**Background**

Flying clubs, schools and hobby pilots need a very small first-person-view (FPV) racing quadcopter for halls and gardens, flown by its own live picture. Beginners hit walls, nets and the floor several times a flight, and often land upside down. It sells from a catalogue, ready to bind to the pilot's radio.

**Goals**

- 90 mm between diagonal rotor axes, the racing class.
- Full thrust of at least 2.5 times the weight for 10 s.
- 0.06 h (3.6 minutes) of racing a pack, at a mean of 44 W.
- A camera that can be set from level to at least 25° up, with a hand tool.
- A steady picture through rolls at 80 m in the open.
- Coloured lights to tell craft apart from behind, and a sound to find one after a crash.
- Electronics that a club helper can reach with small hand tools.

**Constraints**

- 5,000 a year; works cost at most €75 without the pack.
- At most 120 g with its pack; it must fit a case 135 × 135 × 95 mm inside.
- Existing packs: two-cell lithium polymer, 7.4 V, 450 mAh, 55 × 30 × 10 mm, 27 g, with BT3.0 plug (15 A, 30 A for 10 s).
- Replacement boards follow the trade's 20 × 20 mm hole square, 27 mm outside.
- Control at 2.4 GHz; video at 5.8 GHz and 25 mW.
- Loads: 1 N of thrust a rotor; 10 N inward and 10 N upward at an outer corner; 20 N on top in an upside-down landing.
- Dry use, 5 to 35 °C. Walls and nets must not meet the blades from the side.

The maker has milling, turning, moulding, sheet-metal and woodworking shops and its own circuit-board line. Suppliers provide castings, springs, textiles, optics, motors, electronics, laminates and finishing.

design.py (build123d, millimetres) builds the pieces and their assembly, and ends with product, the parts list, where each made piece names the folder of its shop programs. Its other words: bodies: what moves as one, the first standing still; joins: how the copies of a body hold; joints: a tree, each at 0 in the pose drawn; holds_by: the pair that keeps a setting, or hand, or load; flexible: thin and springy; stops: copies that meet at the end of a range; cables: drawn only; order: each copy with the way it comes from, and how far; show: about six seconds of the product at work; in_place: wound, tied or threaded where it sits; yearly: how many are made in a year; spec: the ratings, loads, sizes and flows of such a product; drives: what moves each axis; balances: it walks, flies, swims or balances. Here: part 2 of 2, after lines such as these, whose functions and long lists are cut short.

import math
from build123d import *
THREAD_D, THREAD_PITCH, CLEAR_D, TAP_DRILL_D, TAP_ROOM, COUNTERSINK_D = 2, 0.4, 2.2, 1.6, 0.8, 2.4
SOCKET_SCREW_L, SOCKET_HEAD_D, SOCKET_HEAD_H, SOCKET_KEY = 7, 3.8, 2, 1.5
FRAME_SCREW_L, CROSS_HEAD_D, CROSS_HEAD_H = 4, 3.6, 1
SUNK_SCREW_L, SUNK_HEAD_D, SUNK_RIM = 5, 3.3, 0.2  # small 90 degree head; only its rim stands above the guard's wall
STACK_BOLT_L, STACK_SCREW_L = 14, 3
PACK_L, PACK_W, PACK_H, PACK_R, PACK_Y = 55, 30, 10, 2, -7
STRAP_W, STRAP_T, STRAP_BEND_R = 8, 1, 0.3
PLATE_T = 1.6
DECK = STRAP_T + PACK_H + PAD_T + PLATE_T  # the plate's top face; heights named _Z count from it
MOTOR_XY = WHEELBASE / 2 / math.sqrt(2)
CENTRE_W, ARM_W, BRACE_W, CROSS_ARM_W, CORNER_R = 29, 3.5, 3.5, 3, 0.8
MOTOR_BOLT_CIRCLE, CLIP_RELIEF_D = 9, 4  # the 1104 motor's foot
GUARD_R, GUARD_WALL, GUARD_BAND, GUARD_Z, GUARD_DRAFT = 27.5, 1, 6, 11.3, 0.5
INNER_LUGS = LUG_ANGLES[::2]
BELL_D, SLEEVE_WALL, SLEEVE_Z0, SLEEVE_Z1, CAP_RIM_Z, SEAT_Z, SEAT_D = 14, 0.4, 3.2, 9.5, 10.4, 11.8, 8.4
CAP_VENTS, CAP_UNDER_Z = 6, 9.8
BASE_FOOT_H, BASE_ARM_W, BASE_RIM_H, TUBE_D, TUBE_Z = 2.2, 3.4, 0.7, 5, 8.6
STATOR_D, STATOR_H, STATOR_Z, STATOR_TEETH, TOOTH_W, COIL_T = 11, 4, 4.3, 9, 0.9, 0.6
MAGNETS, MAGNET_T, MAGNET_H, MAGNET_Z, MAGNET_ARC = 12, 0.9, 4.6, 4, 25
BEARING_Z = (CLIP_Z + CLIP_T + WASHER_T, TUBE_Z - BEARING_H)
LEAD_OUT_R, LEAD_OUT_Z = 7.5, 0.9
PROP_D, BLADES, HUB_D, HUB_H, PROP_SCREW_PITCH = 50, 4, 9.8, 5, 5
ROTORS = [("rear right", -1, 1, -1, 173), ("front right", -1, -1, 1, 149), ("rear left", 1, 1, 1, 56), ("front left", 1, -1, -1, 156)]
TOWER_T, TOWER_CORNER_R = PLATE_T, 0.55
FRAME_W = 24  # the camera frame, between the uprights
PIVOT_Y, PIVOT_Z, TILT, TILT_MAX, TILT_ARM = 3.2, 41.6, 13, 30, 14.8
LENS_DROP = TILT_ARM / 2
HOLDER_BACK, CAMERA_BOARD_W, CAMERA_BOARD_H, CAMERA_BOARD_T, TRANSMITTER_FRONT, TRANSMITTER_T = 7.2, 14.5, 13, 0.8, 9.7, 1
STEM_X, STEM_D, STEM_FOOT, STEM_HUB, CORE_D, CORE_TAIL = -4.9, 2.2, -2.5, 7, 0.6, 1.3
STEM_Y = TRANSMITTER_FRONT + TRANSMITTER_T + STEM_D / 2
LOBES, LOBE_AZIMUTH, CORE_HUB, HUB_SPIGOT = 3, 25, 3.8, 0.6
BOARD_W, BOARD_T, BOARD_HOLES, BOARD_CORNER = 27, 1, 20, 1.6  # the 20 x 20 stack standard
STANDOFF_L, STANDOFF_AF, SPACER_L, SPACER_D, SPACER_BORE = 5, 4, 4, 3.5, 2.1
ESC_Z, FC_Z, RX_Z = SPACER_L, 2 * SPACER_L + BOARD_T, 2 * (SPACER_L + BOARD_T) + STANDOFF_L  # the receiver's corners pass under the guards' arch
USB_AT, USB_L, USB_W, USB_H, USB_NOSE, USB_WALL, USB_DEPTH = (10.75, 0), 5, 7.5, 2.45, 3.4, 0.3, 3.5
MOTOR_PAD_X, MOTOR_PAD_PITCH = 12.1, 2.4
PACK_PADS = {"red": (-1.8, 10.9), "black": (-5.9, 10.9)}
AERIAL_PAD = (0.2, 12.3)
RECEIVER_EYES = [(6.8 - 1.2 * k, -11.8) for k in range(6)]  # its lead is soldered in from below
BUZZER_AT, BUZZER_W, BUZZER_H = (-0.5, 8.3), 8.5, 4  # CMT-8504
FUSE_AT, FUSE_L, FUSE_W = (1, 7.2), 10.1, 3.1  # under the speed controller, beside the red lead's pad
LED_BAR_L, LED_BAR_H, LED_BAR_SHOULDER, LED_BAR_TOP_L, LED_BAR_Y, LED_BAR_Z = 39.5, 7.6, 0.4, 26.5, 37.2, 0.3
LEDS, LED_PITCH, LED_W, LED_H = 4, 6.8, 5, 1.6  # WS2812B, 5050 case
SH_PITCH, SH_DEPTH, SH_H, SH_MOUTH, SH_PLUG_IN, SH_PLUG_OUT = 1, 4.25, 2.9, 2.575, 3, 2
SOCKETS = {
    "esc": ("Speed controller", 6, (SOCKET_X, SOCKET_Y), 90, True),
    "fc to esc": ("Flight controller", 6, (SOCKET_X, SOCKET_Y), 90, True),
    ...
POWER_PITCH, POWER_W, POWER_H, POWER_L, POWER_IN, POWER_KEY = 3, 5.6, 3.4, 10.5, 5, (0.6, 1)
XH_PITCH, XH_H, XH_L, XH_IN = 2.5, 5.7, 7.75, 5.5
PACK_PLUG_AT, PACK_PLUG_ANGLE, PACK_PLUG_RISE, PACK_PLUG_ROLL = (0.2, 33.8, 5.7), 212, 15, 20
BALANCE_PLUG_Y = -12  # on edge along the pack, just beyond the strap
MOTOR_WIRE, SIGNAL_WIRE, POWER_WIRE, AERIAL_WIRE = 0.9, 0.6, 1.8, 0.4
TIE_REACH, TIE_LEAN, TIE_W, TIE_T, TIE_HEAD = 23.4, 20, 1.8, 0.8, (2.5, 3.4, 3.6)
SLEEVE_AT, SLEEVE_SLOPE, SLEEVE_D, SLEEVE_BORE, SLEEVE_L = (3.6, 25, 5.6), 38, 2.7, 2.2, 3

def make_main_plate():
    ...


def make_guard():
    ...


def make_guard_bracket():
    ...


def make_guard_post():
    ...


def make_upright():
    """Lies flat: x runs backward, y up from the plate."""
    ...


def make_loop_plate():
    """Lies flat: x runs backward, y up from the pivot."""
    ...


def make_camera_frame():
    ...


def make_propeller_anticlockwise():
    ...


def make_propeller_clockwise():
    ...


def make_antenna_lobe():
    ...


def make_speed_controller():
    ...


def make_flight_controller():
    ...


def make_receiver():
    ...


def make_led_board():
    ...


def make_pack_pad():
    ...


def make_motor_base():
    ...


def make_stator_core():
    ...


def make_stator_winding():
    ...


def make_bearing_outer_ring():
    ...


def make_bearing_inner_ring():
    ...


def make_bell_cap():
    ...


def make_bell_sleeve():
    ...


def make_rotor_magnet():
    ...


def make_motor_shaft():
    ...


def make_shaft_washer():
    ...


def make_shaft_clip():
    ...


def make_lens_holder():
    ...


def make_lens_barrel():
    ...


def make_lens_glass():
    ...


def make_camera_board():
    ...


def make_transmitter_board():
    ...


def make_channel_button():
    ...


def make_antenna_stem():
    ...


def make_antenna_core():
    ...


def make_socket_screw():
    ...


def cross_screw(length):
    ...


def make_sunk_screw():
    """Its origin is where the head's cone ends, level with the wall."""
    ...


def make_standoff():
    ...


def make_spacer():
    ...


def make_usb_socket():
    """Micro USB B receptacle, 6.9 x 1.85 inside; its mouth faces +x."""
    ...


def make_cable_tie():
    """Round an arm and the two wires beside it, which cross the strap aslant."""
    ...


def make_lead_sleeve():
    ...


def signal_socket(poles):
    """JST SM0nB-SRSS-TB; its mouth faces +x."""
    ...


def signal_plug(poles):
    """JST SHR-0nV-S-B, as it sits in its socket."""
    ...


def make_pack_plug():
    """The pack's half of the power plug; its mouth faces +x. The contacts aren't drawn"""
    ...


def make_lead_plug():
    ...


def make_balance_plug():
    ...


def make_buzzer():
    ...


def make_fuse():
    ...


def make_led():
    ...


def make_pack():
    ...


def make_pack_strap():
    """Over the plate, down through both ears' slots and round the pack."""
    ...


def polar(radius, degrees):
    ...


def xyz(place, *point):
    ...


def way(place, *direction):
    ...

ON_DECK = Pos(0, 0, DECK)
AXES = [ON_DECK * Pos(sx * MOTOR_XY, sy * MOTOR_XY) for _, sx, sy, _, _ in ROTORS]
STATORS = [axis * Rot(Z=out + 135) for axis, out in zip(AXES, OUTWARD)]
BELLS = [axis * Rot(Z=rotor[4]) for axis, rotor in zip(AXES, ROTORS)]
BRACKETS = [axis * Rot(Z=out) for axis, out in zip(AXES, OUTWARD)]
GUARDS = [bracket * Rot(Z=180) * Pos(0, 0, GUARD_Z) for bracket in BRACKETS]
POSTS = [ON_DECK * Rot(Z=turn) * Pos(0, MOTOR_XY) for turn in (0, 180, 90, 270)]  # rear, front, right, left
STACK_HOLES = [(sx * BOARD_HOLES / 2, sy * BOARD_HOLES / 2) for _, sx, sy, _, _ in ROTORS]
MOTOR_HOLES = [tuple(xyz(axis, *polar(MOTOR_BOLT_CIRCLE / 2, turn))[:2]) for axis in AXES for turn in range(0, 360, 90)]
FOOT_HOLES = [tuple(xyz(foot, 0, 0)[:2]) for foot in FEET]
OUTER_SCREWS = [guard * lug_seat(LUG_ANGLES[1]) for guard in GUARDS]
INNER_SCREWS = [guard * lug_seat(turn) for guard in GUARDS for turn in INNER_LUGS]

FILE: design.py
CAMERA = ON_DECK * Pos(0, PIVOT_Y, PIVOT_Z) * Rot(X=-TILT)
STEM = CAMERA * Pos(STEM_X, STEM_Y)
LOBE_PLACES = [STEM * Rot(Z=LOBE_AZIMUTH + k * 360 / LOBES) * Pos(0, 0, STEM_HUB) for k in range(LOBES)]
BOARDS = {"Speed controller": ON_DECK * Pos(0, 0, ESC_Z), "Flight controller": ON_DECK * Pos(0, 0, FC_Z), "Receiver": ON_DECK * Pos(0, 0, RX_Z),
          "LED board": ON_DECK * Plane((0, LED_BAR_Y, LED_BAR_Z), x_dir=(-1, 0, 0), z_dir=(0, 1, 0)).location}
SOCKET_PLACES = {name: BOARDS[board] * Pos(*at, BOARD_T * on_top) * Rot(Z=facing) * Rot(X=0 if on_top else 180) for name, (board, _, at, facing, on_top) in SOCKETS.items()}
SOCKETS_OF = {poles: [name for name, socket in SOCKETS.items() if socket[1] == poles] for poles in (6, 4, 3)}
LED_XS = [(k - (LEDS - 1) / 2) * LED_PITCH for k in range(LEDS)]
PACK_REAR, PACK_MIDDLE = PACK_Y + PACK_L / 2, STRAP_T + PACK_H / 2
POWER_PLUG = Pos(*PACK_PLUG_AT) * Rot(Z=PACK_PLUG_ANGLE) * Rot(Y=-PACK_PLUG_RISE) * Rot(X=PACK_PLUG_ROLL)
BALANCE_PLUG = Pos(-(PACK_W + XH_H) / 2, BALANCE_PLUG_Y, PACK_MIDDLE + 1) * Rot(Z=90) * Rot(X=90)
TIE = ON_DECK * Rot(Z=45) * Pos(POWER_WIRE, TIE_REACH, -PLATE_T / 2) * Rot(X=-TIE_LEAN)
SLEEVE = ON_DECK * Pos(*SLEEVE_AT) * Rot(X=90 - SLEEVE_SLOPE) * Rot(Z=180)

if __name__ == "__main__":
    guard, bracket, post, upright, loop_plate = make_guard(), make_guard_bracket(), make_guard_post(), make_upright(), make_loop_plate()
    clockwise, anticlockwise, lobe = make_propeller_clockwise(), make_propeller_anticlockwise(), make_antenna_lobe()
    base, core, winding, outer_ring, inner_ring = make_motor_base(), make_stator_core(), make_stator_winding(), make_bearing_outer_ring(), make_bearing_inner_ring()
    cap, sleeve, magnet, shaft, washer, clip = make_bell_cap(), make_bell_sleeve(), make_rotor_magnet(), make_motor_shaft(), make_shaft_washer(), make_shaft_clip()
    socket_screw, frame_screw, stack_bolt, stack_screw = make_socket_screw(), cross_screw(FRAME_SCREW_L), cross_screw(STACK_BOLT_L), cross_screw(STACK_SCREW_L)
    sunk_screw, spacer, top_standoff, led, button = make_sunk_screw(), make_spacer(), make_standoff(), make_led(), make_channel_button()
    sockets, plugs = ({poles: make(poles) for poles in SOCKETS_OF} for make in (signal_socket, signal_plug))
    from_below = lambda holes: [ON_DECK * Pos(*hole, -PLATE_T) * Rot(X=180) for hole in holes]
    assembly = Compound(children=[
        Pos(0, 0, DECK - PLATE_T) * make_main_plate(),  # Main plate-1
        *[place * guard for place in GUARDS],  # Guard
        *[place * bracket for place in BRACKETS],  # Guard bracket
        *[place * post for place in POSTS],  # Guard post
        *[ON_DECK * Plane.YZ.offset(x).location * upright for x in (FRAME_W / 2, -FRAME_W / 2 - TOWER_T)],  # Upright
        *[CAMERA * Plane.YZ.offset(x).location * loop_plate for x in (FRAME_W / 2 + TOWER_T, -FRAME_W / 2 - 2 * TOWER_T)],  # Loop plate
        CAMERA * make_camera_frame(),  # Camera frame-1
        CAMERA * make_lens_holder(),  # Lens holder-1
        CAMERA * make_lens_barrel(),  # Lens barrel-1
        CAMERA * make_lens_glass(),  # Lens glass-1
        CAMERA * make_camera_board(),  # Camera board-1
        CAMERA * make_transmitter_board(),  # Transmitter board-1
        *[CAMERA * Pos(4.2, back, CAMERA_BOARD_H / 2 - LENS_DROP) * button for back in (HOLDER_BACK + CAMERA_BOARD_T, TRANSMITTER_FRONT + TRANSMITTER_T)],  # Channel button
        STEM * make_antenna_stem(),  # Antenna stem-1
        STEM * make_antenna_core(),  # Antenna core-1
        *[place * lobe for place in LOBE_PLACES],  # Antenna lobe
        *[place * base for place in STATORS],  # Motor base
        *[place * core for place in STATORS],  # Stator core
        *[place * winding for place in STATORS],  # Stator winding
        *[place * Pos(0, 0, z) * outer_ring for place in STATORS for z in BEARING_Z],  # Bearing outer ring
        *[place * Pos(0, 0, z) * inner_ring for place in BELLS for z in BEARING_Z],  # Bearing inner ring
        *[place * cap for place in BELLS],  # Bell cap
        *[place * sleeve for place in BELLS],  # Bell sleeve
        *[place * Rot(Z=k * 360 / MAGNETS) * magnet for place in BELLS for k in range(MAGNETS)],  # Rotor magnet
        *[place * shaft for place in BELLS],  # Motor shaft
        *[place * washer for place in BELLS],  # Shaft washer
        *[place * clip for place in BELLS],  # Shaft clip
        *[place * Pos(0, 0, SEAT_Z) * clockwise for place, rotor in zip(BELLS, ROTORS) if rotor[3] < 0],  # Propeller clockwise
        *[place * Pos(0, 0, SEAT_Z) * anticlockwise for place, rotor in zip(BELLS, ROTORS) if rotor[3] > 0],  # Propeller anticlockwise
        *[place * Pos(side * PROP_SCREW_PITCH / 2, 0, SEAT_Z + HUB_H) * socket_screw for place in BELLS for side in (1, -1)],  # Socket screw
        *[CAMERA * Pos(side * (FRAME_W / 2 + 2 * TOWER_T), 0, z) * Rot(Y=90 * side) * socket_screw for side in (1, -1) for z in (0, -TILT_ARM)],  # Socket screw
        *[place * frame_screw for place in from_below(MOTOR_HOLES + FOOT_HOLES) + OUTER_SCREWS],  # Frame screw
        *[place * sunk_screw for place in INNER_SCREWS],  # Countersunk screw
        *[place * stack_bolt for place in from_below(STACK_HOLES)],  # Stack bolt
        *[ON_DECK * Pos(*hole, z - SPACER_L) * spacer for z in (ESC_Z, FC_Z) for hole in STACK_HOLES],  # Nylon spacer
        *[ON_DECK * Pos(*hole, RX_Z - STANDOFF_L) * top_standoff for hole in STACK_HOLES],  # Top standoff
        *[ON_DECK * Pos(*hole, RX_Z + BOARD_T) * stack_screw for hole in STACK_HOLES],  # Stack screw
        BOARDS["Speed controller"] * make_speed_controller(),  # Speed controller-1
        BOARDS["Speed controller"] * Pos(*FUSE_AT) * Rot(X=180) * make_fuse(),  # Fuse-1
        BOARDS["Flight controller"] * make_flight_controller(),  # Flight controller-1
        BOARDS["Flight controller"] * Pos(*USB_AT, BOARD_T) * make_usb_socket(),  # USB socket-1
        BOARDS["Receiver"] * make_receiver(),  # Receiver-1
        BOARDS["Receiver"] * Pos(*BUZZER_AT, BOARD_T) * make_buzzer(),  # Buzzer-1
        BOARDS["LED board"] * make_led_board(),  # LED board-1
        *[BOARDS["LED board"] * Pos(x, 0, BOARD_T) * led for x in LED_XS],  # LED
        *[SOCKET_PLACES[name] * sockets[6] for name in SOCKETS_OF[6]],  # Socket 6-pole
        *[SOCKET_PLACES[name] * sockets[4] for name in SOCKETS_OF[4]],  # Socket 4-pole
        *[SOCKET_PLACES[name] * sockets[3] for name in SOCKETS_OF[3]],  # Socket 3-pole
        *[SOCKET_PLACES[name] * plugs[6] for name in SOCKETS_OF[6]],  # Plug 6-pole
        *[SOCKET_PLACES[name] * plugs[4] for name in SOCKETS_OF[4]],  # Plug 4-pole
        *[SOCKET_PLACES[name] * plugs[3] for name in SOCKETS_OF[3]],  # Plug 3-pole
        Pos(0, 0, STRAP_T + PACK_H) * Rot(Z=90) * make_pack_pad(),  # Pack pad-1
        Pos(0, PACK_Y, PACK_MIDDLE) * make_pack(),  # Battery pack-1
        make_pack_strap(),  # Pack strap-1
        TIE * make_cable_tie(),  # Cable tie-1
        SLEEVE * make_lead_sleeve(),  # Lead sleeve-1
        POWER_PLUG * make_lead_plug(),  # Lead plug-1
        POWER_PLUG * make_pack_plug(),  # Pack plug-1
        BALANCE_PLUG * make_balance_plug(),  # Balance plug-1
    ])


def copies(name, first, last=None):
    return [f"{name}-{k}" for k in range(first, (last or first) + 1)]


def thread(male, start, end):
    return {"male": male, "d": THREAD_D, "pitch": THREAD_PITCH, "from": list(start), "to": list(end)}


def made(folder, material, finish):
    return {"folder": folder, "material": material, "finish": finish}


def bought(name, material, finish, grams, *threads):
    return {"bought": name, "material": material, "finish": finish, "grams": grams, **({"threads": list(threads)} if threads else {})}


def wafer_screw(length, finish, grams):
    return bought(f"cross-recessed wafer head screw M2 x {length}, PH0, with nylon locking patch", "steel", finish, grams, thread(True, (0, 0, 0), (0, 0, -length)))


def rotor_copies(k):
    """What turns inside motor k."""
    return [*[f"{name}-{k}" for name in ("Bell cap", "Bell sleeve", "Motor shaft", "Shaft washer", "Shaft clip")],
            *copies("Rotor magnet", MAGNETS * (k - 1) + 1, MAGNETS * k), *copies("Bearing inner ring", 2 * k - 1, 2 * k)]


def stator_copies(k):
    return [f"Motor base-{k}", f"Stator core-{k}", f"Stator winding-{k}", *copies("Bearing outer ring", 2 * k - 1, 2 * k)]


def socket_copy(name, kind="Socket"):
    poles = SOCKETS[name][1]
    return f"{kind} {poles}-pole-{SOCKETS_OF[poles].index(name) + 1}"


def wire(d, colour, points, start, end, bodies=None):
    """A wire through points, which leaves along start and arrives along end."""
    points = [Vector(p) for p in points]
    between = [(b - a).normalized() + (c - b).normalized() for a, b, c in zip(points, points[1:], points[2:])]
    ways = [v.normalized() for v in (Vector(start), *between, Vector(end))]
    return {"d": d, "finish": f"{colour} plastic", "through": [[body, [round(v, 3) for v in p], [round(v, 3) for v in w]]
                                                            for body, p, w in zip(bodies or ["frame"] * len(points), points, ways)]}


def pole(name, k):
    """Where wire k leaves the plug in that socket, and which way."""
    place, poles = SOCKET_PLACES[name], SOCKETS[name][1]
    return xyz(place, SH_MOUTH + SH_PLUG_OUT - 0.4, (k - (poles - 1) / 2) * SH_PITCH, SH_H / 2), way(place, 1, 0, 0)


def deck(*points):
    return [(x, y, z + DECK) for x, y, z in points]


def motor_wires():
    for (_, sx, sy, _, _) in ROTORS:
        for k, colour in enumerate(("black", "red", "yellow")):
            aside, start, pad_y = (k - 1) * 0.66, MOTOR_XY - LEAD_OUT_R / math.sqrt(2), (2.5 - k) * MOTOR_PAD_PITCH
            points = [(start + aside, start - aside, LEAD_OUT_Z), (20.5 + aside, 20.5 - aside, 0.8), (17 + 1.1 * k, 13.5 - 0.9 * k, 3),
                      (16.6 + 0.8 * k, pad_y + 3.2, 5.3), (MOTOR_PAD_X + 0.3, pad_y, ESC_Z + BOARD_T + MOTOR_WIRE / 2)]
            yield wire(MOTOR_WIRE, colour, deck(*[(sx * x, sy * y, z) for x, y, z in points]), (-sx, -sy, 0), (-sx, -0.15 * sy, 0))


def stack_lead(lower, upper, colours, loop):
    """The loop's points lie so far out from the lower plug, and so far above it."""
    for k, colour in enumerate(colours):
        (start, out), (end, _) = pole(lower, k), pole(upper, k)
        yield wire(SIGNAL_WIRE, colour, [start, *[Vector(start) + Vector(out) * reach + Vector(0, 0, rise) for reach, rise in loop], end], out, -Vector(out))


def receiver_lead():
    """From under the flight controller in a low loop, and up past its front edge into the receiver's eyes."""
    for k, (colour, (x, y)) in enumerate(zip(("red", "black", "green", "blue", "white", "yellow"), RECEIVER_EYES)):
        start, out = pole("fc to rx", k)
        loop = [(start[0] + aside, *place) for aside, *place in ((-0.6, -17.2, 6.6), (-3.6, -20.4, 4.4), (-5.6, -22.4, 6.6), (-3.8, -20, 9), (-1.2, -16.8, 10.6))]
        points = deck(*loop, (x, y - 1.6, 12.4), (x, y, RX_Z))
        yield wire(SIGNAL_WIRE, colour, [start, *points], out, (0, 0, 1))


def led_lead():
    for k, colour in enumerate(("black", "blue", "red")):
        (start, out), (end, up) = pole("rx to led", k), pole("led", 2 - k)
        x = start[0] - SOCKETS["rx to led"][2][0]
        points = deck((4.3 + 0.8 * x, 19.5, 12), (SLEEVE_AT[0] + 0.65 * x, *SLEEVE_AT[1:]), (4.2 + 0.7 * x, 30, 3), (5.8 + 0.5 * x, 34.2 + 0.6 * x, 5.4), (3 + 0.3 * x, 35.6 + 0.5 * x, 8.1 - 0.6 * x))
        yield wire(SIGNAL_WIRE, colour, [start, *points, end], out, -Vector(up))


def camera_lead():
    for k, colour in enumerate(("red", "blue", "black", "yellow")):
        end, out = pole("fc to camera", k)
        y, start = end[1], xyz(CAMERA, -6.2, TRANSMITTER_FRONT + TRANSMITTER_T, -5.5 - k)
        points = deck((-6.8 - 0.4 * y, 15.6 + 0.7 * y, 29.5), (-7.8 - 0.7 * y, 12.5, 23.5), (-9 - 0.5 * y, 4.5 + 0.6 * y, 21), (-14, y, 20.8), (-19, y, 17.5), (-17, y, 12))
        yield wire(SIGNAL_WIRE, colour, [start, *points, end], way(CAMERA, 0, 1, -0.2), -Vector(out), ["camera", "camera", *["frame"] * 6])


def power_lead():
    """The craft's lead through its tie to the plug, and the pack's lead."""
    along = Vector(way(POWER_PLUG, 1, 0, 0))
    bend = deck((-16.4, 24.6, -3.8), (-11.6, 27.4, -5.8))
    route = [Vector(p) for p in (xyz(TIE, ARM_W / 2, 0, 0), *bend, xyz(POWER_PLUG, POWER_L - POWER_IN, 0, 0))]
    for side, (colour, pad) in zip((-1, 1), PACK_PADS.items()):
        at_plug = lambda x: xyz(POWER_PLUG, x, -side * POWER_PITCH / 2, 0)
        tied = xyz(TIE, (ARM_W - side * POWER_WIRE) / 2, 0, 0)
        abreast = [b + Vector(0, 0, side).cross(c - a).normalized() for a, b, c in zip(route, route[1:], route[2:])]
        yield wire(POWER_WIRE, colour, [*deck((*pad, ESC_Z - POWER_WIRE / 2)), tied, *abreast, at_plug(POWER_L - POWER_IN)], (-0.6, 1, 0), -along)
        loop = [(9.5 + side * 1.2, PACK_REAR, 4), (17.4 + side, 30 - side * 0.4, 3), (21.4 + side * 1.2, 38.6, 2.2), (15.6, 42.6 + side * 1.2, 1.6)]
        yield wire(POWER_WIRE, colour, [*loop, at_plug(-POWER_L)], (0.5, 1, 0), along)


def balance_lead():
    """Round the pack's rear corner and forward under the strap, which pins it to the pack"""
    flank = -(PACK_W + MOTOR_WIRE) / 2
    for k, colour in enumerate(("black", "blue", "red")):
        z = PACK_MIDDLE + 1 + k * MOTOR_WIRE
        points = [(flank + 6, PACK_REAR, z), (flank + 3, PACK_REAR + 3, z), (flank, PACK_REAR, z), (flank, STRAP_W / 2, z), (flank, -STRAP_W / 2, z)]
        yield wire(MOTOR_WIRE, colour, [*points, xyz(BALANCE_PLUG, XH_L - XH_IN, (k - 1) * XH_PITCH, 0)], (0, 1, 0), (0, -1, 0))


# The aerial shares a sleeve with the LED lead. It is screened, and 0.8 thick, up to its last 31 mm, a quarter wave of 2.4 GHz
AERIAL = wire(AERIAL_WIRE, "white", [*deck((*AERIAL_PAD, RX_Z - AERIAL_WIRE / 2), (2, 19.4, 13.6)), xyz(SLEEVE, 0, -0.7, 0),
                                     *deck((3, 30.4, 4.4), (1.6, 34.4, 6), (-4, 34.8, 5), (-8.4, 35.2, 1.6), (-10.7, 35.6, -4), (-12.7, 41, -13))], (0, 1, 0), (-0.2, 0.5, -1))

MOTOR = "brushless outrunner motor 1104, 7500 KV, 7.4 V, 5 A, 10 A peak, shaft 1.5"
FPV_UNIT = "FPV camera 600 TVL with 5.8 GHz 25 mW video transmitter, 5 V 0.3 A"
COAX = "semi-rigid coaxial stem RG405, 50 ohm, with soldering collars"
LAMINATE = "FR4"
CARBON, RED, ALLOY, BLACK, WHITE = "#26282b plastic", "red anodised", "aluminium 6061-T6", "black plastic", "white plastic"
PROPELLERS = ["Propeller clockwise-1", "Propeller anticlockwise-1", "Propeller anticlockwise-2", "Propeller clockwise-2"]
CAMERA_UNIT = ["Lens holder-1", "Lens barrel-1", "Lens glass-1", "Camera board-1", "Transmitter board-1", *copies("Channel button", 1, 2)]
ANTENNA = ["Antenna stem-1", "Antenna core-1", *copies("Antenna lobe", 1, LOBES)]
ABOVE, BELOW = [0, 0, 1], [0, 0, -1]
FIRST_FOOT_SCREW = len(MOTOR_HOLES) + 1
FIRST_GUARD_SCREW = FIRST_FOOT_SCREW + len(FOOT_HOLES)


def put(names, direction=None, travel=10):
    return {"put": [names] if isinstance(names, str) else names, **({"from": direction, "travel": travel} if direction else {})}


def inner_screw(k, lug):
    """The step that drives the screw of guard k at its first (0) or second (1) inner lug."""
    index = len(INNER_LUGS) * (k - 1) + lug
    return put(f"Countersunk screw-{index + 1}", way(INNER_SCREWS[index], 0, 0, 1), 6)


def fitted_board(board):
    """A board with its sockets, built aside."""
    steps = [put(socket_copy(name), way(SOCKET_PLACES[name], 0, 0, 1), 5) for name, socket in SOCKETS.items() if socket[0] == board]
    more = {"Speed controller": [put("Fuse-1", BELOW, 5)], "Flight controller": [put("USB socket-1", ABOVE, 5)], "Receiver": [put("Buzzer-1", ABOVE, 5)], "LED board": [put(copies("LED", 1, LEDS), [0, 1, 0], 5)]}.get(board, [])
    return {"group": board, "steps": [put(f"{board}-1"), *steps, *more]}


def plug_in(name):
    return put(socket_copy(name, "Plug"), way(SOCKET_PLACES[name], 1, 0, 0), 4)


product = {
    "name": "Micro FPV racing quadcopter, 90 mm",
    "yearly": 5000,
    "pieces": {
        "Main plate": made("main_plate", LAMINATE, CARBON),
        "Upright": made("upright", LAMINATE, CARBON),
        "Loop plate": made("loop_plate", LAMINATE, CARBON),
        "Guard": made("guard", "PA6-GF30", CARBON),
        "Guard bracket": made("guard_bracket", ALLOY, RED),
        "Guard post": made("guard_post", ALLOY, RED),
        "Camera frame": made("camera_frame", ALLOY, RED),
        "Propeller clockwise": made("propeller_clockwise", "PC", "#ff5238 plastic"),
        "Propeller anticlockwise": made("propeller_anticlockwise", "PC", "#ff5238 plastic"),
        "Antenna lobe": made("antenna_lobe", "brass C260", "gold"),
        "Pack pad": made("pack_pad", "foam", "black foam"),
        "Speed controller": made("speed_controller", "FR4", BLACK),
        "Flight controller": made("flight_controller", "FR4", BLACK),
        "Receiver": made("receiver", "FR4", BLACK),
        "LED board": made("led_board", "FR4", BLACK),
        "Motor base": bought(MOTOR, "aluminium", RED, 0.55, *[thread(False, (*polar(MOTOR_BOLT_CIRCLE / 2, a), 0), (*polar(MOTOR_BOLT_CIRCLE / 2, a), BASE_FOOT_H)) for a in range(0, 360, 90)]),
        "Stator core": bought(MOTOR, "silicon steel", "dark green paint", 1.2),
        "Stator winding": bought(MOTOR, "copper", "copper", 1.0),
        "Bearing outer ring": bought(MOTOR, "bearing steel", "steel", 0.1),
        "Bearing inner ring": bought(MOTOR, "bearing steel", "steel", 0.03),
        "Bell cap": bought(MOTOR, "aluminium", RED, 0.5, *[thread(False, (x, 0, SEAT_Z), (x, 0, CAP_UNDER_Z)) for x in (PROP_SCREW_PITCH / 2, -PROP_SCREW_PITCH / 2)]),
        "Bell sleeve": bought(MOTOR, "steel", "blackened steel", 0.85),
        "Rotor magnet": bought(MOTOR, "neodymium", "nickel", 0.085),
        "Motor shaft": bought(MOTOR, "hardened steel", "steel", 0.21),
        "Shaft washer": bought(MOTOR, "brass", "brass", 0.005),
        "Shaft clip": bought(MOTOR, "spring steel", "blackened steel", 0.01),
        "Lens holder": bought(FPV_UNIT, "ABS", BLACK, 1.0),
        "Lens barrel": bought(FPV_UNIT, "ABS", BLACK, 0.6),
        "Lens glass": bought(FPV_UNIT, "glass", "#16221f plastic", 0.1),
        "Camera board": bought(FPV_UNIT, "FR4", BLACK, 0.7),
        "Transmitter board": bought(FPV_UNIT, "FR4", BLACK, 1.0),
        "Channel button": bought(FPV_UNIT, "steel", "nickel", 0.05),
        "Antenna stem": bought(COAX, "copper", "copper", 0.25),
        "Antenna core": bought(COAX, "copper", "tin", 0.05),
        "Socket screw": bought(f"socket cap screw M2 x {SOCKET_SCREW_L}, class 12.9, with nylon locking patch", "steel", "blackened steel", 0.3, thread(True, (0, 0, 0), (0, 0, -SOCKET_SCREW_L))),
        "Frame screw": wafer_screw(FRAME_SCREW_L, "nickel", 0.14),
        "Countersunk screw": bought(f"cross-recessed small countersunk head screw M2 x {SUNK_SCREW_L}, PH0, with nylon locking patch", "steel", "nickel", 0.12,
                                    thread(True, (0, 0, (THREAD_D - SUNK_HEAD_D) / 2), (0, 0, SUNK_RIM - SUNK_SCREW_L))),
        "Stack bolt": wafer_screw(STACK_BOLT_L, "nickel", 0.33),
        "Stack screw": wafer_screw(STACK_SCREW_L, "blackened steel", 0.12),
        # The spacers are round and plain, so nothing turns beside the FETs; the metal standoffs are the bolts' nuts, and take the top screws
        "Nylon spacer": bought(f"round nylon spacer {SPACER_D} x {SPACER_L}, for M2", "PA6", BLACK, 0.028),
        "Top standoff": bought("aluminium hexagon standoff M2 x 5, tapped through", "aluminium", "black anodised", 0.14, thread(False, (0, 0, 0), (0, 0, STANDOFF_L))),
        "Buzzer": bought("magnetic buzzer CMT-8504, for a 4 kHz square wave, 5 V 80 mA", "LCP", BLACK, 0.6),
        "Fuse": bought(f"surface-mount fuse 20 A, {FUSE_L} x {FUSE_W} x {FUSE_W}", "ceramic", WHITE, 0.3),
        "USB socket": bought("micro USB B receptacle, side entry, with through-hole legs, Amphenol 10118194", "stainless steel", "nickel", 0.3),
        "LED": bought("addressable RGB LED WS2812B-V5, 5 V 50 mA, for 3.3 V data", "PPA", WHITE, 0.12),
        **{f"Socket {n}-pole": bought(f"JST SH board socket SM0{n}B-SRSS-TB, 1 A", "PA6", WHITE, round(0.03 + 0.015 * n, 2)) for n in SOCKETS_OF},
        **{f"Plug {n}-pole": bought(f"JST SH crimp plug SHR-0{n}V-S-B, 1 A", "PA6", WHITE, round(0.02 + 0.015 * n, 2)) for n in SOCKETS_OF},
        "Battery pack": bought("lithium polymer battery pack 2S, 7.4 V 450 mAh 80C, with balance lead", "lithium polymer cells in foil", "#d9d6d8 plastic", 27),
        "Pack strap": bought(f"hook-and-loop strap {STRAP_W} x 130", "fabric", "black fabric", 0.5),
        "Cable tie": {**bought("miniature cable tie 1.8 x 71, nylon, 36 N", "PA6", BLACK, 0.08), "flexible": True},
        "Lead sleeve": bought("heat-shrink sleeve 3.2, glue-lined", "polyolefin", BLACK, 0.01),
        # The power plug is the 2S micro racers' standard, with 1.5 banana contacts at 3.0 pitch for 20 AWG; its housings are drawn in outline only
        "Lead plug": bought("BT3.0 two-pole battery connector, 15 A, 30 A for 10 s, pin half", "PA6", WHITE, 0.4),
        "Pack plug": bought("BT3.0 two-pole battery connector, 15 A, 30 A for 10 s, socket half", "PA6", WHITE, 0.45),
        "Balance plug": bought("JST XH balance plug XHP-3", "PA6", WHITE, 0.3),
    },
    "bodies": {
        "frame": ["Main plate-1"],
        **{f"{rotor[0]} rotor": [*rotor_copies(k), PROPELLERS[k - 1], *copies("Socket screw", 2 * k - 1, 2 * k)] for k, rotor in enumerate(ROTORS, 1)},
        "camera": ["Camera frame-1", *copies("Loop plate", 1, 2), *copies("Socket screw", 9, 12), *CAMERA_UNIT, *ANTENNA],
    },
    "joins": [
        *[[socket_copy(name), f"{socket[0]}-1", "solder"] for name, socket in SOCKETS.items()],
        *[[socket_copy(name, "Plug"), socket_copy(name), "press"] for name in SOCKETS],  # held by their sprung contacts, and pulled by hand
        *[[lamp, "LED board-1", "solder"] for lamp in copies("LED", 1, LEDS)],
        *[[lobe, hub, "solder"] for lobe in ANTENNA[2:] for hub in ANTENNA[:2]],
        *[[conductor, "Transmitter board-1", "solder"] for conductor in ANTENNA[:2]],
        ["Buzzer-1", "Receiver-1", "solder"],
        ["Fuse-1", "Speed controller-1", "solder"],
        ["USB socket-1", "Flight controller-1", "solder"],
        *[[f"Upright-{1 if rotor[1] > 0 else 2}", f"Guard-{k}", "press"] for k, rotor in enumerate(ROTORS, 1)],
        ["Lens holder-1", "Camera frame-1", "glue"],  # a rubbery glue that peels for a repair
        ["LED board-1", "Main plate-1", "glue"],  # the same glue
        ["Pack pad-1", "Main plate-1", "glue"],  # double-sided tape
        *[["Pack strap-1", held, "tie"] for held in ("Main plate-1", "Battery pack-1")],  # hook and loop, opened for each charge
        ["Cable tie-1", "Main plate-1", "tie"],
        ["Pack plug-1", "Lead plug-1", "press"],  # held by its sprung contacts, and pulled by hand
    ],

    "joints": [
        *[{"name": rotor[0], "type": "hinge", "on": "frame", "moves": f"{rotor[0]} rotor", "at": xyz(axis, 0, 0, STATOR_Z), "axis": [0, 0, rotor[3]]} for rotor, axis in zip(ROTORS, AXES)],
        {"name": "camera tilt", "type": "hinge", "on": "frame", "moves": "camera", "at": xyz(CAMERA, 0, 0, 0), "axis": [-1, 0, 0], "range": [-TILT, TILT_MAX - TILT],
         "holds_by": ["Upright-1", "Loop plate-1"]},
    ],
    "stops": [{"joint": "camera tilt", "at": end, "between": ["Socket screw-10", "Upright-1"]} for end in (-TILT, TILT_MAX - TILT)],
    # Direct drive at 1.27 mN m an ampere: rated at 5 A, 10 A while it speeds up, and 42,000 rpm at most in fast flight.
    # Standing, full throttle gives about 30,000 rpm, 5.5 A and 0.8 N a rotor, three times the craft's weight in all; it hovers at 17,000 rpm.
    "drives": [{"joint": rotor[0], "by": [f"Stator core-{k}", f"Bell sleeve-{k}"], "rated": 0.0063, "peak": 0.0127, "speed": 42000 * 6, "brake": False} for k, rotor in enumerate(ROTORS, 1)],
    "balances": True,
    # Rails
    #   VBAT  7.4 V, 6 A on average: pack (36 A), power plug, 20 AWG lead, 20 A fuse and 0.5 milliohm shunt on the speed controller;
    #         on to the flight controller by a 2 A fuse and the rear 6-pole lead
    #         The four motor processors read the shunt and cut their duty back, so that the whole craft draws no more than the plug bears:
    #         22 A of full throttle for 10 s, and then 15 A, which still lifts twice its weight
    #         A motor takes its 10 A peak while it is slow and its duty is about a half, which is 5 A from the pack
    #         A racing pack has no cut-off, which would drop the craft: the flight controller reads its volts, sounds the buzzer at 7.0 V
    #         and lands the craft at 6.6 V, averaged over 5 s. With the motors stopped, at 6.4 V, its command on a DShot line has a motor processor open the transistor behind the 2 A fuse,
    #         which feeds all regulators and gate drivers; a capacitor's pulse closes it when a pack is plugged in.
    #         It is unplugged after each flight, and charged off the craft by its balance lead
    #   5 V   1 A: step-down converter on the flight controller; feeds camera, receiver, buzzer and LEDs
    #   USB   5 V, 0.15 A: feeds only the flight controller's 3.3 V regulator; a diode shuts it off from the 5 V rail, and so from the motors
    #   3.3 V 0.15 to 0.3 A: one linear regulator on each stack board, for its processors, gyro, overlay chip and radio
    # Loads
    #   motors 1 to 4: three half bridges of N-FETs each on the speed controller, each with a bootstrap gate driver, by three 26 AWG wires; back EMF stands for an encoder, the bridges brake
    #   throttle: four DShot lines from the flight controller, in the rear 6-pole lead; the gyro sits on that board's SPI bus
    #   receiver, the buzzer's 4 kHz tone and LED data: front 6-pole lead; LED board: 3-pole lead from the receiver; aerial: from the receiver's rear edge
    #   camera and transmitter: 4-pole lead with 5 V, ground, and video to and from the overlay chip
    #   set-up: micro USB with its TVS array at the flight controller's left edge; boot button at its front edge
    #   stop: the radio's disarm switch or its failsafe shuts all bridges; pulling the power plug isolates the craft
    "cables": [
        *motor_wires(), *power_lead(), *balance_lead(), *receiver_lead(), *led_lead(), *camera_lead(), AERIAL,
        *stack_lead("esc", "fc to esc", ("red", "black", "green", "yellow", "white", "blue"), [(3.4, 2.5)]),
    ],
    "order": [
        put("Main plate-1"),
        {"put": ["Pack strap-1"], "in_place": "threaded"},  # while the plate is bare; it stays in its slots from then on
        put(copies("Stack bolt", 1, 4), BELOW, 18),
        put(copies("Nylon spacer", 1, 4), ABOVE, 18),
        *[put(stator_copies(k) + rotor_copies(k), ABOVE) for k in range(1, 5)],
        put(copies("Frame screw", 1, FIRST_FOOT_SCREW - 1), BELOW, 5),
        fitted_board("Speed controller"), put("@Speed controller", ABOVE, 15),
        {"put": ["Cable tie-1"], "in_place": "tied"},
        put(copies("Nylon spacer", 5, 8), ABOVE),
        fitted_board("Flight controller"), put("@Flight controller", ABOVE),
        put(copies("Top standoff", 1, 4), ABOVE),
        fitted_board("Receiver"), put("@Receiver", ABOVE),
        put(copies("Stack screw", 1, 4), ABOVE, 5),
        fitted_board("LED board"), put("@LED board", [0, 1, 0]),
        put("Lead sleeve-1", ABOVE),  # slid on the wires before their plug is fitted, then shrunk
        *[plug_in(name) for name in SOCKETS if name != "fc to camera"],
        {"group": "tower", "steps": [
            put("Camera frame-1"),
            {"group": "camera unit", "steps": [put(CAMERA_UNIT), put(ANTENNA[:2], way(CAMERA, 0, 1, 0)),
                                               *[{"put": [lobe], "path": [way(place, 0, 0, 1), way(place, *polar(20, 35), 0)]} for lobe, place in zip(ANTENNA[2:], LOBE_PLACES)]]},
            put("@camera unit", way(CAMERA, 0, 1, 0)),
            *[put(names, [side, 0, 0], 8) for k, side in ((1, 1), (2, -1)) for names in (f"Upright-{k}", f"Loop plate-{k}", copies("Socket screw", 7 + 2 * k, 8 + 2 * k))]]},
        {"group": "cage", "steps": [
            put("Guard post-2"),
            put("Guard-2", [-1, 0, 0]), inner_screw(2, 1), put("Guard-4", [1, 0, 0]), inner_screw(4, 0),
            put("@tower", [0, 1, 0], 30),
            put(copies("Guard post", 3, 4), [0, 1, 0]), inner_screw(2, 0), inner_screw(4, 1),
            {"group": "rear guards", "steps": [put("Guard post-1"), put("Guard-1", [-1, 0, 0]), inner_screw(1, 0), put("Guard-3", [1, 0, 0]), inner_screw(3, 1)]},
            put("@rear guards", [0, 1, 0], 20), inner_screw(1, 1), inner_screw(3, 0),
            put(copies("Guard bracket", 1, 4), BELOW, 15),
            *[put(f"Frame screw-{FIRST_GUARD_SCREW + k}", way(place, 0, 0, 1), 5) for k, place in enumerate(OUTER_SCREWS)]]},
        put("@cage", ABOVE, 30),
        put(copies("Frame screw", FIRST_FOOT_SCREW, FIRST_GUARD_SCREW - 1), BELOW, 5),
        {"put": [socket_copy("fc to camera", "Plug")], "path": [[-7.5, 0, 0], [0, 0, 55]]},
        *[{"put": [propeller], "path": [[0, 0, 17], [40 * rotor[1], 40 * rotor[2], 0]]} for propeller, rotor in zip(PROPELLERS, ROTORS)],
        put(copies("Socket screw", 1, 8), ABOVE, 8),
        {"put": ["Pack pad-1"], "path": [[0, 0, -3], [0, -60, 0]]},
        put("Battery pack-1", [0, -1, 0], 65),
        put("Lead plug-1", BELOW),
        put("Pack plug-1", way(POWER_PLUG, -1, 0, 0), 8),
        put("Balance plug-1", BELOW),
    ],
    "show": [
        {"move": {"camera tilt": TILT_MAX - TILT}, "seconds": 0.8},
        {"move": {"camera tilt": -TILT}, "seconds": 0.9},
        {"move": {"camera tilt": 0}, "seconds": 0.5},
        {"light": True, "seconds": 0.4},
        {"move": {rotor[0]: 360 for rotor in ROTORS}, "seconds": 1},
        {"move": {rotor[0]: 2520 for rotor in ROTORS}, "seconds": 2.6, "steady": True},
    ],
    "spec": {"grams": 106, "size": [118, 118, None], "volts": 7.4, "watts": 44, "run_hours": 0.06,
             "loads": [*[{"on": f"Motor base-{k}", "newtons": 1, "way": ABOVE} for k in range(1, 5)],
                       {"on": "Guard-2", "newtons": 10, "way": way(GUARDS[1], 1, 0, 0), "at": xyz(GUARDS[1], -GUARD_R, 0, GUARD_BAND / 2)},
                       {"on": "Guard-4", "newtons": 10, "way": ABOVE, "at": xyz(GUARDS[3], -GUARD_R, 0, 0)},
                       *[{"on": loop, "newtons": 10, "way": BELOW} for loop in copies("Loop plate", 1, 2)]]},
}
